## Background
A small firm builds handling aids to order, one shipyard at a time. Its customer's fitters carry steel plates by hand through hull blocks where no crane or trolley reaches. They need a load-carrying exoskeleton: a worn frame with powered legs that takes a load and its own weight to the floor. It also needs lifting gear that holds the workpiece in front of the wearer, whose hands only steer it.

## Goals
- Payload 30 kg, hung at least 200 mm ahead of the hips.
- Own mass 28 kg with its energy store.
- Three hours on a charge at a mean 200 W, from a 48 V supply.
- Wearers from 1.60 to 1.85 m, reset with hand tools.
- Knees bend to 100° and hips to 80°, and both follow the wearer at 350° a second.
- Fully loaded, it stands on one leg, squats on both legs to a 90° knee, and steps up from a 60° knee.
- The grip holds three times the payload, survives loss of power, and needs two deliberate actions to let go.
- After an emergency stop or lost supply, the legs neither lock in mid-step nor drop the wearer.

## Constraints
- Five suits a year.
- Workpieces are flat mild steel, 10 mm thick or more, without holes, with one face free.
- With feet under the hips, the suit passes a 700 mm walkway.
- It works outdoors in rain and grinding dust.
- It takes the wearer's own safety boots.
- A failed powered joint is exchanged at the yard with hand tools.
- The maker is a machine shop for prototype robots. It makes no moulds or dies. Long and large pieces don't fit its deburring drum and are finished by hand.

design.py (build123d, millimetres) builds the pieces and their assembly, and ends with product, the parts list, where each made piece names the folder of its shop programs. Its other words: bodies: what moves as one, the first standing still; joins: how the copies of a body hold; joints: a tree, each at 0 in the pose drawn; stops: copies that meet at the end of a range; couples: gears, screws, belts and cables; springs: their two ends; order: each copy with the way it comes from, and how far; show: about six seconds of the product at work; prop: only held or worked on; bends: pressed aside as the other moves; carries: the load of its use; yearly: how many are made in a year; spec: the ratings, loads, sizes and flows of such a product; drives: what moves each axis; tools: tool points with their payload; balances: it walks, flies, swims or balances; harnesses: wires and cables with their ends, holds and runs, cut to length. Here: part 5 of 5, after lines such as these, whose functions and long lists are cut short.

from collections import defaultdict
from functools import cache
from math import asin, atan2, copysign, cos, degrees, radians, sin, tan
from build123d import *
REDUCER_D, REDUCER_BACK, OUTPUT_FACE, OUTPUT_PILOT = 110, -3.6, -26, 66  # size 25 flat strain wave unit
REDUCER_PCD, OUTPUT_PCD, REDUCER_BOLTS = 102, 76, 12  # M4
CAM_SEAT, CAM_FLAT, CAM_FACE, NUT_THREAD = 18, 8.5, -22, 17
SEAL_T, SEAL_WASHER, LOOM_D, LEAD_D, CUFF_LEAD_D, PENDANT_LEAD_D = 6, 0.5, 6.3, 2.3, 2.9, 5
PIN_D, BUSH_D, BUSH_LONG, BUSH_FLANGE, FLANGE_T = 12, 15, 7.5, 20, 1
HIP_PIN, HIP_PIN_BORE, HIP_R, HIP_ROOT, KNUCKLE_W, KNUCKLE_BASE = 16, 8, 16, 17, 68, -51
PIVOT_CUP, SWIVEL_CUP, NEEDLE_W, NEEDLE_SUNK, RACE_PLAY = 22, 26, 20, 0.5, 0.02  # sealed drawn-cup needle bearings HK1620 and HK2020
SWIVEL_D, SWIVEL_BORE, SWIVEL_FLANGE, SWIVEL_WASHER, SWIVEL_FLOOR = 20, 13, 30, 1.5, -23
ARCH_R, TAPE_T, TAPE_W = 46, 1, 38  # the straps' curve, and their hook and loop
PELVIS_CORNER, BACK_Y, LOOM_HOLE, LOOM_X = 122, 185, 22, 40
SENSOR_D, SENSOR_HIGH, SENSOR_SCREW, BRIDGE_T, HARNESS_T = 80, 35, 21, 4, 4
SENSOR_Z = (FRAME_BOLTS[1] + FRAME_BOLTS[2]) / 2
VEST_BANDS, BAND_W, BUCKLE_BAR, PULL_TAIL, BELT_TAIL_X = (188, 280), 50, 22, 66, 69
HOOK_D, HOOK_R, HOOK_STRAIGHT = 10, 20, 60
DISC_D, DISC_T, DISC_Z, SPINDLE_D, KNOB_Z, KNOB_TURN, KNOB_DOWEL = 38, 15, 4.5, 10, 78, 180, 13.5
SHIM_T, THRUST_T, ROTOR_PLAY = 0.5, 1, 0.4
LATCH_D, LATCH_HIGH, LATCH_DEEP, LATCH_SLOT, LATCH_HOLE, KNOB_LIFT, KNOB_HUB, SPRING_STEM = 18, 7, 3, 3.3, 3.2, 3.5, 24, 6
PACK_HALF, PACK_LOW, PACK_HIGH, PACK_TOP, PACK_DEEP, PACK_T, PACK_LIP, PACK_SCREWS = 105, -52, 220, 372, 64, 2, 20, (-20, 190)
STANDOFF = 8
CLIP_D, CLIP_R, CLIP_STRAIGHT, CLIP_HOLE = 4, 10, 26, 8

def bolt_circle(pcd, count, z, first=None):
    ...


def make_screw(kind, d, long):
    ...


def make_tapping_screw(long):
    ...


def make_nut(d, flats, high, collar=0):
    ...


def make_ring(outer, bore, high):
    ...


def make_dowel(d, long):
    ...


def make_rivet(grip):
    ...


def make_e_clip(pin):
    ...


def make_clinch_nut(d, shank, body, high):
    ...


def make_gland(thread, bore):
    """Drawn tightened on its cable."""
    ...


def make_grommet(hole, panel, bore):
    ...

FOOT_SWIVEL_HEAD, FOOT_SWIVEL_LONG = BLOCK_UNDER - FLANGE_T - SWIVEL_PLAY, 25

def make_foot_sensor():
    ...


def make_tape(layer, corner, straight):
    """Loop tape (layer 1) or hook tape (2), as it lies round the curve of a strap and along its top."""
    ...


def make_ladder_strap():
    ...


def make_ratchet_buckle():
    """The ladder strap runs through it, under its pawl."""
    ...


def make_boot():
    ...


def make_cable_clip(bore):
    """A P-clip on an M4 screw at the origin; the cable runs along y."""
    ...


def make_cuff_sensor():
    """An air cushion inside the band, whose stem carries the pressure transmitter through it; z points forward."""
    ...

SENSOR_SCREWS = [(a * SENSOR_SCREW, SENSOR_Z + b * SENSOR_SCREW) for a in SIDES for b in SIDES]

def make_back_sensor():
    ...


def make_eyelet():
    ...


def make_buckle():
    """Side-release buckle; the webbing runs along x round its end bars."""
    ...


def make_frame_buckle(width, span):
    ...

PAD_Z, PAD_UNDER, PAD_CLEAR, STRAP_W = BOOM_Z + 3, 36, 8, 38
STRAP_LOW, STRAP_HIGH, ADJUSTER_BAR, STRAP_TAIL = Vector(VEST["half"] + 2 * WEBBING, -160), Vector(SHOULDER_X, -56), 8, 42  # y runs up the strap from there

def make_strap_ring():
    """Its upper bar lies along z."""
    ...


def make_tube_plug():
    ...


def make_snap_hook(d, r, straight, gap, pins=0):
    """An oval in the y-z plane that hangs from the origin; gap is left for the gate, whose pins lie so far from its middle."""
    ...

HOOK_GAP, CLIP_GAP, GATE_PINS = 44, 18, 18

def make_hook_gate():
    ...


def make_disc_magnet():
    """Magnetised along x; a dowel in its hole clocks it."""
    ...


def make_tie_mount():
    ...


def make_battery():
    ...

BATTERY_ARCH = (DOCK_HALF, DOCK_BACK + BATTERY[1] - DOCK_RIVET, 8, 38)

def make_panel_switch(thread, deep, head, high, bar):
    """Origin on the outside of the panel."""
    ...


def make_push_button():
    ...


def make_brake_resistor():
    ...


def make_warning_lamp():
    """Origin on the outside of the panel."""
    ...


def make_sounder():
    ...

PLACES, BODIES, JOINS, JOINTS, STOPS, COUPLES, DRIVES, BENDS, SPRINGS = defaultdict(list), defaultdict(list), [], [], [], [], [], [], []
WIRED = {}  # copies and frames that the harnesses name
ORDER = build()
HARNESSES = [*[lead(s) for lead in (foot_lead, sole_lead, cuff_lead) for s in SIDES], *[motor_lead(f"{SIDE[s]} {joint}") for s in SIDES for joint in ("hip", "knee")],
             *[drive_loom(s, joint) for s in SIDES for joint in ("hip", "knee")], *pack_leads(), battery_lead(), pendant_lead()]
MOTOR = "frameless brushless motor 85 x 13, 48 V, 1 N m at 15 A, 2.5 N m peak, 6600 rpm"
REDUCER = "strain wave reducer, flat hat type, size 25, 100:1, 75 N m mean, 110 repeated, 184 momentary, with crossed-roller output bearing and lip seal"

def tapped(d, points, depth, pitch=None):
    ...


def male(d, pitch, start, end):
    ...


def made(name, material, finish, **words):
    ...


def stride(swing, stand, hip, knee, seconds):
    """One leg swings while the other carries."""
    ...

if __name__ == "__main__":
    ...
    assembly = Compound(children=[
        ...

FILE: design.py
        *[place * make_ring(SWIVEL_CUP, SWIVEL_D, NEEDLE_W) for place in PLACES["Swivel bearing"]],  # Swivel bearing
        *[place * make_ring(28, HIP_PIN + 0.2, FLANGE_T) for place in PLACES["Pivot washer"]],  # Pivot washer
        *[place * make_ring(SWIVEL_FLANGE, SWIVEL_D + 1, SWIVEL_WASHER) for place in PLACES["Swivel washer"]],  # Swivel washer
        *[place * make_foot_sensor() for place in PLACES["Foot sensor"]],  # Foot sensor
        *[place * make_cuff_sensor() for place in PLACES["Cuff sensor"]],  # Cuff sensor
        *[place * make_back_sensor() for place in PLACES["Back sensor"]],  # Back sensor
        *[place * make_battery() for place in PLACES["Battery"]],  # Battery
        *[place * make_panel_switch(22, 34, 30, 18, True) for place in PLACES["Main switch"]],  # Main switch
        *[place * make_nut(22, 27, 4) for place in PLACES["Panel nut M22"]],  # Panel nut M22
        *[place * make_nut(16, 19, 3) for place in PLACES["Panel nut M16"]],  # Panel nut M16
        *[place * make_nut(12, 14, 2.5) for place in PLACES["Panel nut M12"]],  # Panel nut M12
        *[place * make_panel_switch(16, 24, 24, 13, False) for place in PLACES["Stop button"]],  # Stop button
        *[place * make_push_button() for place in PLACES["Push button"]],  # Push button
        *[place * make_warning_lamp() for place in PLACES["Warning lamp"]],  # Warning lamp
        *[place * make_sounder() for place in PLACES["Sounder"]],  # Sounder
        *[place * make_brake_resistor() for place in PLACES["Brake resistor"]],  # Brake resistor
        *[place * make_gland(16, 8.6) for place in PLACES["Battery gland"]],  # Battery gland
        *[place * make_gland(12, PENDANT_LEAD_D) for place in PLACES["Pendant gland"]],  # Pendant gland
        *[place * make_nut(12, 17, 5) for place in PLACES["Gland nut"]],  # Gland nut
        *[place * make_nut(16, 22, 5) for place in PLACES["Battery gland nut"]],  # Battery gland nut
        *[place * make_grommet(LOOM_HOLE, 4, 17) for place in PLACES["Loom grommet"]],  # Loom grommet
        *[place * make_grommet(12, 2, 7) for place in PLACES["Lead grommet"]],  # Lead grommet
        *[place * make_grommet(12, 2, LEAD_D) for place in PLACES["Sensor grommet"]],  # Sensor grommet
        *[place * make_grommet(12, 2, 0) for place in PLACES["Blind grommet"]],  # Blind grommet
        *[place * make_cable_clip(3) for place in PLACES["Cable clip"]],  # Cable clip
        *[place * make_tie_mount() for place in PLACES["Tie mount"]],  # Tie mount
        *[place * make_tube_plug() for place in PLACES["Tube plug"]],  # Tube plug
        *[place * make_eyelet() for place in PLACES["Eyelet"]],  # Eyelet
        *[place * make_strap_ring() for place in PLACES["Strap ring"]],  # Strap ring
        *[place * make_buckle() for place in PLACES["Buckle"]],  # Buckle
        *[place * make_frame_buckle(BAND_W, BUCKLE_BAR) for place in PLACES["Chest buckle"]],  # Chest buckle
        *[place * make_frame_buckle(STRAP_W, ADJUSTER_BAR) for place in PLACES["Strap adjuster"]],  # Strap adjuster
        *[place * make_ratchet_buckle() for place in PLACES["Ratchet buckle"]],  # Ratchet buckle
        *[place * make_ladder_strap() for place in PLACES["Ladder strap"]],  # Ladder strap
        *[place * make_tape(1, ARCH_R, 36) for place in PLACES["Loop tape"]],  # Loop tape
        *[place * make_tape(2, ARCH_R, 36) for place in PLACES["Hook tape"]],  # Hook tape
        *[place * make_tape(1, BATTERY_ARCH[2], 140) for place in PLACES["Battery loop tape"]],  # Battery loop tape
        *[place * make_tape(2, BATTERY_ARCH[2], 140) for place in PLACES["Battery hook tape"]],  # Battery hook tape
        *[place * make_snap_hook(HOOK_D, HOOK_R, HOOK_STRAIGHT, HOOK_GAP, GATE_PINS) for place in PLACES["Snap hook"]],  # Snap hook
        *[place * make_hook_gate() for place in PLACES["Hook gate"]],  # Hook gate
        *[place * make_dowel(3, HOOK_D) for place in PLACES["Gate pin"]],  # Gate pin
        *[place * make_snap_hook(CLIP_D, CLIP_R, CLIP_STRAIGHT, CLIP_GAP) for place in PLACES["Pendant clip"]],  # Pendant clip
        *[place * make_dowel(CLIP_D + 1, CLIP_GAP) for place in PLACES["Clip gate"]],  # Clip gate
        *[place * make_disc_magnet() for place in PLACES["Disc magnet"]],  # Disc magnet
        *[place * make_ring(DISC_D - 0.4, 6, SHIM_T) for place in PLACES["Magnet shim"]],  # Magnet shim
        *[place * make_ring(20, 10.5, THRUST_T) for place in PLACES["Thrust washer"]],  # Thrust washer
        *[place * make_ring(9, 3.2, 0.8) for place in PLACES["Wide washer"]],  # Wide washer
        *[place * make_boot() for place in PLACES["Boot"]],  # Boot
        *[place * make_e_clip(PIN_D) for place in PLACES["E-clip"]],  # E-clip
        *[place * make_e_clip(HIP_PIN) for place in PLACES["Hip E-clip"]],  # Hip E-clip
        *[place * make_ring(4.2, 3, PACK_T + STANDOFF) for place in PLACES["Standoff"]],  # Standoff
        *[place * make_clinch_nut(3, 4.2, 6.3, 1.5) for place in PLACES["Clinch nut"]],  # Clinch nut
        *[place * make_nut(5, 8, 4.7, 1.5) for place in PLACES["Nut M5"]],  # Nut M5
        *[place * make_nut(6, 10, 5.2, 1.8) for place in PLACES["Nut M6"]],  # Nut M6
        *[place * make_nut(8, 13, 6.8, 2.4) for place in PLACES["Nut M8"]],  # Nut M8
        *[place * make_tapping_screw(9.5) for place in PLACES["Tapping screw 2.9x9.5"]],  # Tapping screw 2.9x9.5
        *[place * make_tapping_screw(13) for place in PLACES["Tapping screw 2.9x13"]],  # Tapping screw 2.9x13
        *[place * make_screw("ISO7380", 3, 8) for place in PLACES["Button screw M3x8"]],  # Button screw M3x8
        *[place * make_screw("ISO7380", 4, 8) for place in PLACES["Button screw M4x8"]],  # Button screw M4x8
        *[place * make_screw("ISO7380", 4, 12) for place in PLACES["Button screw M4x12"]],  # Button screw M4x12
        *[place * make_screw("ISO7380", 5, 10) for place in PLACES["Button screw M5x10"]],  # Button screw M5x10
        *[place * make_screw("ISO7380", 5, 12) for place in PLACES["Button screw M5x12"]],  # Button screw M5x12
        *[place * make_screw("ISO7380", 5, 16) for place in PLACES["Button screw M5x16"]],  # Button screw M5x16
        *[place * make_screw("ISO7380", 5, 20) for place in PLACES["Button screw M5x20"]],  # Button screw M5x20
        *[place * make_screw("ISO7380", 5, 50) for place in PLACES["Button screw M5x50"]],  # Button screw M5x50
        *[place * make_screw("ISO7380", 5, 55) for place in PLACES["Button screw M5x55"]],  # Button screw M5x55
        *[place * make_screw("ISO7380", 6, 45) for place in PLACES["Button screw M6x45"]],  # Button screw M6x45
        *[place * make_screw("ISO4762", 3, 8) for place in PLACES["Cap screw M3x8"]],  # Cap screw M3x8
        *[place * make_screw("ISO4762", 3, 12) for place in PLACES["Cap screw M3x12"]],  # Cap screw M3x12
        *[place * make_screw("ISO4762", 4, 12) for place in PLACES["Cap screw M4x12"]],  # Cap screw M4x12
        *[place * make_screw("ISO4762", 4, 16) for place in PLACES["Cap screw M4x16"]],  # Cap screw M4x16
        *[place * make_screw("ISO4762", 8, 30) for place in PLACES["Cap screw M8x30"]],  # Cap screw M8x30
        *[place * make_screw("ISO4762", 8, 35) for place in PLACES["Cap screw M8x35"]],  # Cap screw M8x35
        *[place * make_dowel(3, 12) for place in PLACES["Dowel 3x12"]],  # Dowel 3x12
        *[place * make_dowel(3, 18) for place in PLACES["Dowel 3x18"]],  # Dowel 3x18
        *[place * make_dowel(3, KNOB_HUB) for place in PLACES["Latch pin"]],  # Latch pin
        *[place * make_dowel(5, 12) for place in PLACES["Dowel 5x12"]],  # Dowel 5x12
        *[place * make_dowel(5, 16) for place in PLACES["Dowel 5x16"]],  # Dowel 5x16
        *[place * make_dowel(5, 30) for place in PLACES["Dowel 5x30"]],  # Dowel 5x30
        *[place * make_rivet(4) for place in PLACES["Rivet 4x4"]],  # Rivet 4x4
        *[place * make_rivet(4.5) for place in PLACES["Rivet 4x4.5"]],  # Rivet 4x4.5
        *[place * make_rivet(5.5) for place in PLACES["Rivet 4x5.5"]],  # Rivet 4x5.5
        *[place * make_rivet(6) for place in PLACES["Rivet 4x6"]],  # Rivet 4x6
        *[place * make_rivet(7) for place in PLACES["Rivet 4x7"]],  # Rivet 4x7
        *[place * make_rivet(8) for place in PLACES["Rivet 4x8"]],  # Rivet 4x8
        *[place * make_rivet(9) for place in PLACES["Rivet 4x9"]],  # Rivet 4x9
        *[place * make_screw("ISO10642", 3, 8) for place in PLACES["Sunk screw M3x8"]],  # Sunk screw M3x8
        *[place * make_screw("ISO10642", 8, 20) for place in PLACES["Sunk screw M8x20"]],  # Sunk screw M8x20
    ])

product = {
    "name": "Shipyard load-carrying exoskeleton",
    "yearly": 5,
    "pieces": {
        **made("Drive housing", "aluminium 6061-T6", "#d9dcdc paint"),
        **made("Drive cover", "PA12", "white plastic"),
        **made("Rotor shaft", "alloy steel 42CrMo4", "steel", threads=[male(NUT_THREAD, 1, CAM_FACE - 1, CAM_FACE - 5)]),
        **made("Bearing retainer", "aluminium 6061-T6", "aluminium"),
        **made("Centre tube", "stainless steel 303", "stainless steel"),
        **made("Drive board", "FR4", "green plastic"),
        **made("Hub cap", "PA12", "grey plastic"),
        **made("Hip hub cap", "PA12", "grey plastic"),
        **made("Hip stop", "aluminium 6061-T6", "aluminium"),
        **made("Knee stop", "aluminium 6061-T6", "aluminium"),
        **made("Stop pad", "rubber NBR", "black rubber"),
        **made("Hip arm", "aluminium 7075-T6", "aluminium"),
        **made("Hip knuckle", "aluminium 7075-T6", "aluminium"),
        **made("Hip buffer", "TPU", "black rubber"),
        **made("Thigh slider", "aluminium 7075-T6", "aluminium"),
        **made("Thigh tube", "aluminium 6061-T6", "#d9dcdc paint"),
        **made("Loom boot", "PA12", "black plastic"),
        **made("Hip pin", "case-hardening steel 16MnCr5", "nickel"),
        **made("Ankle pin", "stainless steel 420", "stainless steel"),
        **made("Pivot bush", "phosphor bronze", "bronze"),
        **made("Swivel spindle", "case-hardening steel 16MnCr5", "nickel"),
        **made("Left knee arm", "aluminium 7075-T6", "#9a9c98 paint"),
        **made("Right knee arm", "aluminium 7075-T6", "#9a9c98 paint"),
        **made("Shank tube", "aluminium 6061-T6", "#e3cf3e paint"),
        **made("Shank elbow", "aluminium 7075-T6", "aluminium"),
        **made("Ankle link", "aluminium 7075-T6", "aluminium"),
        **made("Ankle post", "aluminium 7075-T6", "aluminium"),
        **made("Ankle leaf", "stainless spring steel 301", "stainless steel", flexible=True),
        **made("Leaf clamp", "stainless steel 304", "stainless steel"),
        **made("Roll buffer", "rubber NR", "black rubber"),
        **made("Yaw buffer", "rubber NR", "black rubber"),
        **made("Foot block", "aluminium 7075-T6", "aluminium"),
        **made("Foot plate", "aluminium 7075-T6", "aluminium"),
        **made("Tread", "rubber NBR", "black rubber"),
        **made("Sensor layer", "foam", "black rubber"),
        **made("Insole", "rubber NBR", "black rubber"),
        **made("Heel cup", "aluminium 5052-H32", "aluminium"),
        **made("Instep strap", "fabric", "#15161a fabric"),
        **made("Instep flap", "fabric", "#15161a fabric"),
        **made("Ankle strap", "fabric", "#15161a fabric"),
        **made("Ankle flap", "fabric", "#15161a fabric"),
        **made("Strap plate", "stainless steel 304", "stainless steel"),
        **made("Thigh frame", "aluminium 6061-T6", "white paint"),
        **made("Calf frame", "aluminium 6061-T6", "white paint"),
        **made("Thigh front strap", "fabric", "#15161a fabric"),
        **made("Calf front strap", "fabric", "#15161a fabric"),
        **made("Thigh rear strap", "fabric", "#15161a fabric"),
        **made("Thigh rear flap", "fabric", "#15161a fabric"),
        **made("Calf rear strap", "fabric", "#15161a fabric"),
        **made("Calf rear flap", "fabric", "#15161a fabric"),
        **made("Calf strap tail", "fabric", "#15161a fabric"),
        **made("Thigh pad", "foam", "#22242c fabric"),
        **made("Calf pad", "foam", "#22242c fabric"),
        **made("Knee pad", "foam", "#22242c fabric"),
        **made("Hinge spacer", "acetal (POM)", "black plastic"),
        **made("Hinge cap", "aluminium 6061-T6", "black paint"),
        **made("Cuff mount", "aluminium 6061-T6", "black paint"),
        **made("Calf mount", "aluminium 6061-T6", "black paint"),
        **made("Thigh pod", "PA12", "#2b302f plastic"),
        **made("Calf block", "PA12", "white plastic"),
        **made("Pelvis beam", "aluminium 6061-T6", "black paint"),
        **made("Pelvis corner", "aluminium 6061-T6", "black paint"),
        **made("Pelvis socket", "aluminium 6061-T6", "black paint"),
        **made("Upright", "aluminium 6061-T6", "black paint"),
        **made("Frame sleeve", "aluminium 6061-T6", "aluminium"),
        **made("Sensor bridge", "aluminium 6061-T6", "black paint"),
        **made("Harness plate", "aluminium 6061-T6", "black paint"),
        **made("Back pad", "foam", "#22242c fabric"),
        **made("Vest wing", "fabric", "#22242c fabric"),
        **made("Vest tongue", "fabric", "#22242c fabric"),
        **made("Belt wing", "fabric", "#22242c fabric"),
        **made("Vest cinch", "fabric", "#31354a fabric"),
        **made("Belt cinch", "fabric", "#15161a fabric"),
        **made("Belt tail", "fabric", "#15161a fabric"),
        **made("Belt loop", "fabric", "#22242c fabric"),
        **made("Shoulder pad", "fabric", "#22242c fabric"),
        **made("Eye plate", "stainless steel 304", "stainless steel"),
        **made("Shoulder strap", "fabric", "#15161a fabric"),
        **made("Shoulder loop", "fabric", "#15161a fabric"),
        **made("Back yoke", "fabric", "#15161a fabric"),
        **made("Crane loop", "structural steel S355", "#e8d23a paint"),
        **made("Hook eye", "mild steel S235", "#e8d23a paint"),
        **made("Boom", "aluminium 6061-T6", "#2a2a2c paint"),
        **made("Boom sleeve", "foam", "#22242c fabric"),
        **made("Strut", "aluminium 6061-T6", "#2a2a2c paint"),
        **made("Lower cross tube", "aluminium 6061-T6", "#2a2a2c paint"),
        **made("Upper cross tube", "aluminium 6061-T6", "#2a2a2c paint"),
        **made("Root bracket", "aluminium 7075-T6", "black paint"),
        **made("Clamp cap", "aluminium 7075-T6", "black paint"),
        **made("Bail", "stainless steel 304", "stainless steel"),
        **made("Bail bar", "stainless steel 304", "stainless steel"),
        **made("Bail eye", "stainless steel 304", "stainless steel"),
        **made("Magnet body", "mild steel S235", "nickel"),
        **made("Magnet cap", "aluminium 6061-T6", "#e6cc10 paint"),
        **made("Magnet spindle", "stainless steel 303", "stainless steel"),
        **made("Magnet knob", "PA12", "black plastic"),
        **made("Knob spring", "stainless steel 304", "stainless steel"),
        "Steel plate": {"bought": "workpiece: steel plate 12 mm", "finish": "#7f8b90 paint", "material": "steel", "prop": True},
        **made("Chassis", "aluminium 5052-H32", "black paint"),
        **made("Pack cover", "PA12", "#2a2a2c plastic"),
        **made("Pack gasket", "foam", "black rubber"),
        **made("Battery dock", "PA12", "#2a2a2c plastic"),
        **made("Battery strap", "fabric", "#15161a fabric"),
        **made("Battery flap", "fabric", "#15161a fabric"),
        **made("Power board", "FR4", "green plastic"),
        **made("Control board", "FR4", "green plastic"),
        **made("Pendant base", "PA12", "black plastic"),
        **made("Pendant lid", "PA12", "#f0dc50 plastic"),
        "Stator": {"bought": MOTOR, "finish": "copper", "material": "steel", "grams": 385},
        "Rotor": {"bought": MOTOR, "finish": "steel", "material": "steel", "grams": 80},
        "Flexspline": {"bought": REDUCER, "finish": "steel", "material": "steel", "grams": 110},
        "Output bearing": {"bought": REDUCER, "finish": "steel", "material": "steel", "grams": 390, "threads": tapped(4, bolt_circle(REDUCER_PCD, REDUCER_BOLTS, -6, 0), -12)},
        "Circular spline": {"bought": REDUCER, "finish": "steel", "material": "steel", "grams": 330, "threads": tapped(4, bolt_circle(OUTPUT_PCD, REDUCER_BOLTS, OUTPUT_FACE), 10)},
        "Wave generator": {"bought": REDUCER, "finish": "steel", "material": "steel", "grams": 90},
        "Bearing outer ring": {"bought": "BEARING 6804"},
        "Bearing inner ring": {"bought": "BEARING 6804"},
        "Shaft nut": {"bought": "slotted lock nut KM3, M17x1", "finish": "steel", "material": "steel", "grams": 13, "threads": tapped(NUT_THREAD, [(0, 0, 0)], 5, 1)},
        "Motor encoder ring": {"bought": "absolute nonius magnetic encoder ring 55.5 x 35 x 2 on a steel back, 64 and 63 pole pairs, for iC-MU", "finish": "blackened steel", "material": "steel", "grams": 16},
        "Output encoder ring": {"bought": "absolute nonius magnetic encoder ring 29 x 10 x 5 on a steel hub, 32 and 31 pole pairs, for iC-MU", "finish": "blackened steel", "material": "steel", "grams": 8},
        "Cover O-ring": {"bought": "ORING 121x1.5"},
        "Case O-ring": {"bought": "ORING 90x1.2"},
        "Output O-ring": {"bought": "ORING 66x1.2"},
        "Lip seal": {"bought": "rotary shaft lip seal 10 x 16 x 4, NBR", "finish": "black rubber", "material": "rubber", "grams": 1},
        "Sealing washer": {"bought": "nylon sealing washer 5.8 x 3.1 x 0.5", "finish": "white plastic", "material": "PA6", "grams": 0.02},
        "Loom seal": {"bought": "split cable seal 13, for 5 to 7 mm", "finish": "black rubber", "material": "rubber", "grams": 1},
        "Lead seal": {"bought": "split cable seal 13, for 2 to 4 mm", "finish": "black rubber", "material": "rubber", "grams": 1},
        "Lead liner": {"bought": "nylon tube 8 x 6, 53 long", "finish": "white plastic", "material": "PA12", "grams": 1.3},
        "Blind seal": {"bought": "blanking plug 13", "finish": "black rubber", "material": "rubber", "grams": 1},
        "Centre seal": {"bought": "split cable seal 8, for 1.5 to 3 mm", "finish": "black rubber", "material": "rubber", "grams": 0.3},
        "Centre plug": {"bought": "blanking plug 8", "finish": "black rubber", "material": "rubber", "grams": 0.4},
        "Shoulder screw 6x10": {"bought": "shoulder screw ISO 7379 6 x 10, M5", "finish": "blackened steel", "material": "steel", "grams": 6, "threads": [male(5, 0.8, -10, -19.5)]},
        "Shoulder screw 12x25": {"bought": "shoulder screw ISO 7379 12 x 25, M10", "finish": "blackened steel", "material": "steel", "grams": 47, "threads": [male(10, 1.5, -FOOT_SWIVEL_LONG, -FOOT_SWIVEL_LONG - 16)]},
        "Pivot bearing": {"bought": "drawn-cup needle bearing HK1620-2RS, 16 x 22 x 20, sealed and greased, 15 kN static", "finish": "steel", "material": "steel", "grams": 18},
        "Swivel bearing": {"bought": "drawn-cup needle bearing HK2020-2RS, 20 x 26 x 20, sealed and greased, 20 kN static", "finish": "steel", "material": "steel", "grams": 23},
        "Pivot washer": {"bought": "self-lubricating polymer thrust washer 16 x 28 x 1", "finish": "black plastic", "material": "PA6", "grams": 0.6},
        "Swivel washer": {"bought": "self-lubricating polymer thrust washer 21 x 30 x 1.5", "finish": "black plastic", "material": "PA6", "grams": 0.8},
        "Foot sensor": {"bought": "flat force sensor 30 x 3, 1500 N, two leads", "finish": "steel", "material": "steel", "grams": 12},
        "Cuff sensor": {"bought": "air cushion with pressure transmitter, 3.3 V, three leads", "finish": "black plastic", "material": "ABS", "grams": 4},
        "Back sensor": {"bought": "six-axis force and torque sensor 80 x 35, 12 V, CAN, four leads", "finish": "aluminium", "material": "aluminium", "grams": 320, "threads": [t for z, deep in ((0, 10), (SENSOR_HIGH, -10)) for t in tapped(5, [(x, y - SENSOR_Z, z) for x, y in SENSOR_SCREWS], deep)]},
        "Battery": {"bought": "lithium-ion battery pack 13S3P of 21700 cells, 47 V 15 Ah 702 Wh, with BMS protection, thermistor, 20 A output fuse and 5 A charge fuse", "finish": "#1c1d22 plastic", "material": "ABS", "grams": 3400},
        "Main switch": {"bought": "rotary battery switch 60 V 40 A, 22 mm panel mount", "finish": "red plastic", "material": "PA6", "grams": 50, "threads": [male(22, 1, 0, -10)]},
        "Panel nut M22": {"bought": "panel nut M22x1", "finish": "nickel", "material": "brass", "grams": 8, "threads": tapped(22, [(0, 0, 0)], 4, 1)},
        "Panel nut M16": {"bought": "panel nut M16x1", "finish": "nickel", "material": "brass", "grams": 3, "threads": tapped(16, [(0, 0, 0)], 3, 1)},
        "Panel nut M12": {"bought": "panel nut M12x0.75", "finish": "nickel", "material": "brass", "grams": 1, "threads": tapped(12, [(0, 0, 0)], 2.5, 0.75)},
        "Stop button": {"bought": "emergency stop switch 16 mm, two NC contacts 30 V 3 A", "finish": "red plastic", "material": "PA6", "grams": 20, "threads": [male(16, 1, 0, -10)]},
        "Push button": {"bought": "push button switch 12 mm, NO 30 V 0.5 A", "finish": "black plastic", "material": "PA6", "grams": 5, "threads": [male(12, 0.75, 0, -8)]},
        "Warning lamp": {"bought": "sealed LED panel indicator 22 x 15, green and red, 12 V 20 mA, 12 mm mount, three solder lugs", "finish": "#c9d3dc plastic", "material": "PC", "grams": 4, "threads": [male(12, 0.75, 0, -8)]},
        "Sounder": {"bought": "sealed piezo sounder with oscillator, 12 V 15 mA, 95 dB, 16 mm panel mount, two solder lugs", "finish": "black plastic", "material": "ABS", "grams": 6, "threads": [male(16, 1, 0, -10)]},
        "Brake resistor": {"bought": "aluminium-housed brake resistor 10 ohm 50 W", "finish": "brass", "material": "aluminium", "grams": 32},
        "Battery gland": {"bought": "cable gland M16x1.5, for 5 to 10 mm", "finish": "black plastic", "material": "PA6", "grams": 8, "threads": [male(16, 1.5, 0, -8)]},
        "Pendant gland": {"bought": "cable gland M12x1.5, for 3 to 6.5 mm", "finish": "black plastic", "material": "PA6", "grams": 5, "threads": [male(12, 1.5, 0, -8)]},
        "Gland nut": {"bought": "gland lock nut M12x1.5", "finish": "black plastic", "material": "PA6", "grams": 1, "threads": tapped(12, [(0, 0, 0)], 5, 1.5)},
        "Battery gland nut": {"bought": "gland lock nut M16x1.5", "finish": "black plastic", "material": "PA6", "grams": 2, "threads": tapped(16, [(0, 0, 0)], 5, 1.5)},
        "Loom grommet": {"bought": "grommet 22 x 17", "finish": "black rubber", "material": "rubber", "grams": 2},
        "Lead grommet": {"bought": "grommet 12 x 7", "finish": "black rubber", "material": "rubber", "grams": 1},
        "Sensor grommet": {"bought": "sealing membrane grommet 12, for 2 to 4 mm", "finish": "black rubber", "material": "rubber", "grams": 1},
        "Blind grommet": {"bought": "blind grommet 12", "finish": "black rubber", "material": "rubber", "grams": 1},
        "Cable clip": {"bought": "P-clip 3 mm", "finish": "black plastic", "material": "PA6", "grams": 1},
        "Tie mount": {"bought": "adhesive cable tie mount 19 x 19", "finish": "black plastic", "material": "PA6", "grams": 1},
        "Tube plug": {"bought": "ribbed rubber tube plug 34", "finish": "black rubber", "material": "rubber", "grams": 4},
        "Eyelet": {"bought": "two-piece eyelet (hollow rivet) 8 x 14, for 4 mm of cloth", "finish": "nickel", "material": "brass C260", "grams": 2},
        "Strap ring": {"bought": "rectangular webbing ring 40", "finish": "black plastic", "material": "acetal (POM)", "grams": 2},
        "Buckle": {"bought": "side-release buckle 50 with a ladder lock at each end", "finish": "black plastic", "material": "acetal (POM)", "grams": 26},
        "Chest buckle": {"bought": "frame buckle 50 with a ladder lock at each end", "finish": "stainless steel", "material": "steel", "grams": 45},
        "Strap adjuster": {"bought": "double ladder-lock adjuster 38", "finish": "black plastic", "material": "acetal (POM)", "grams": 7},
        "Ratchet buckle": {"bought": "binding ratchet buckle", "finish": "#f05a28 plastic", "material": "PA6", "grams": 16},
        "Ladder strap": {"bought": "toothed ladder strap 20 x 160 for a binding ratchet", "finish": "#f05a28 plastic", "material": "TPU", "grams": 10},
        "Loop tape": {"bought": "hook and loop fastener 38 x 95, to sew on", "finish": "#15161a fabric", "material": "fabric", "grams": 1},
        "Hook tape": {"bought": "hook and loop fastener 38 x 95, to sew on", "finish": "#15161a fabric", "material": "fabric", "grams": 1},
        "Battery loop tape": {"bought": "hook and loop fastener 38 x 150, to sew on", "finish": "#15161a fabric", "material": "fabric", "grams": 2},
        "Battery hook tape": {"bought": "hook and loop fastener 38 x 150, to sew on", "finish": "#15161a fabric", "material": "fabric", "grams": 2},
        "Snap hook": {"bought": "oval screw-gate snap hook 110 x 10, 20 kN", "finish": "stainless steel", "material": "steel", "grams": 115},
        "Hook gate": {"bought": "oval screw-gate snap hook 110 x 10, 20 kN", "finish": "#5f9be0 paint", "material": "steel", "grams": 30},
        "Gate pin": {"bought": "oval screw-gate snap hook 110 x 10, 20 kN", "finish": "stainless steel", "material": "steel", "grams": 0.5},
        "Pendant clip": {"bought": "spring snap clip 50 x 4", "finish": "stainless steel", "material": "steel", "grams": 9},
        "Clip gate": {"bought": "spring snap clip 50 x 4", "finish": "stainless steel", "material": "steel", "grams": 2},
        "Disc magnet": {"bought": "NdFeB N42 disc magnet 38 x 15, magnetised across its diameter, with a 3.2 hole at its north pole, nickel-plated", "finish": "nickel", "material": "steel", "grams": 127},
        "Magnet shim": {"bought": "PTFE shim washer 37.6 x 6 x 0.5", "finish": "white plastic", "material": "PTFE", "grams": 1.2},
        "Thrust washer": {"bought": "PTFE thrust washer 20 x 10.5 x 1", "finish": "white plastic", "material": "PTFE", "grams": 0.5},
        "Wide washer": {"bought": "wide washer DIN 9021 M3, stainless", "finish": "stainless steel", "material": "steel", "grams": 0.35},
        "Boot": {"bought": "safety boot, size 270", "finish": "#1d2326 leather", "material": "leather", "grams": 650, "prop": True},
        "E-clip": {"bought": "DIN6799 9"},
        "Hip E-clip": {"bought": "DIN6799 12"},
        "Standoff": {"bought": "STANDOFF M3x10"},
        "Clinch nut": {"bought": "CLINCH M3"},
        "Nut M5": {"bought": "ISO7040 M5"},
        "Nut M6": {"bought": "ISO7040 M6"},
        "Nut M8": {"bought": "ISO7040 M8"},
        "Tapping screw 2.9x9.5": {"bought": "TAPPING 2.9x9.5"},
        "Tapping screw 2.9x13": {"bought": "TAPPING 2.9x13"},
        "Button screw M3x8": {"bought": "ISO7380 M3x8"},
        "Button screw M4x8": {"bought": "ISO7380 M4x8"},
        "Button screw M4x12": {"bought": "ISO7380 M4x12"},
        "Button screw M5x10": {"bought": "ISO7380 M5x10"},
        "Button screw M5x12": {"bought": "ISO7380 M5x12"},
        "Button screw M5x16": {"bought": "ISO7380 M5x16"},
        "Button screw M5x20": {"bought": "ISO7380 M5x20"},
        "Button screw M5x50": {"bought": "ISO7380 M5x50"},
        "Button screw M5x55": {"bought": "ISO7380 M5x55"},
        "Button screw M6x45": {"bought": "ISO7380 M6x45", "finish": "zinc steel"},
        "Cap screw M3x8": {"bought": "ISO4762 M3x8"},
        "Cap screw M3x12": {"bought": "ISO4762 M3x12"},
        "Cap screw M4x12": {"bought": "ISO4762 M4x12"},
        "Cap screw M4x16": {"bought": "ISO4762 M4x16"},
        "Cap screw M8x30": {"bought": "ISO4762 M8x30"},
        "Cap screw M8x35": {"bought": "ISO4762 M8x35"},
        "Dowel 3x12": {"bought": "ISO2338 3x12"},
        "Dowel 3x18": {"bought": "ISO2338 3x18"},
        "Latch pin": {"bought": "ISO2338 3x24"},
        "Dowel 5x12": {"bought": "hardened dowel pin ISO 8734 5 x 12", "finish": "steel", "material": "steel", "grams": 1.8},
        "Dowel 5x16": {"bought": "hardened dowel pin ISO 8734 5 x 16", "finish": "steel", "material": "steel", "grams": 2.5},
        "Dowel 5x30": {"bought": "hardened dowel pin ISO 8734 5 x 30", "finish": "steel", "material": "steel", "grams": 4.6},
        "Rivet 4x4": {"bought": "RIVET 4x4"},
        "Rivet 4x4.5": {"bought": "RIVET 4x4.5"},
        "Rivet 4x5.5": {"bought": "RIVET 4x5.5"},
        "Rivet 4x6": {"bought": "RIVET 4x6"},
        "Rivet 4x7": {"bought": "RIVET 4x7"},
        "Rivet 4x8": {"bought": "RIVET 4x8"},
        "Rivet 4x9": {"bought": "RIVET 4x9"},
        "Sunk screw M3x8": {"bought": "ISO10642 M3x8"},
        "Sunk screw M8x20": {"bought": "ISO10642 M8x20"},
    },
    "bodies": dict(BODIES),
    "joins": JOINS,
    "joints": JOINTS,
    "stops": STOPS,
    "couples": COUPLES,
    "springs": SPRINGS,
    "bends": BENDS,
    "drives": DRIVES,
    "tools": [{"on": WIRED["tool"][0], "at": WIRED["tool"][1], "payload_kg": 30}],
    "balances": True,  # the wearer balances it
    "harnesses": HARNESSES,
    "order": ORDER,
    "show": [
        {"move": {"knob lift": KNOB_LIFT}, "seconds": 0.1},
        {"move": {"magnet switch": -KNOB_TURN}, "seconds": 0.1},
        {"move": {"magnet switch": 0}, "seconds": 0.7},
        {"move": {"knob lift": 0}, "seconds": 0.2},
        *[stride(swing, stand, *pose) for swing, stand in (("left", "right"), ("right", "left")) for pose in ((26, 62, 1.1), (20, -8, 0.8), (0, 0, 0.7))],
    ],
    "carries": [{"on": ["Hook eye-1"], "newtons": 300}],
    "spec": {"grams": 28000, "volts": 48, "watts": 200, "run_hours": 3},  # watts: the mean while walking
}
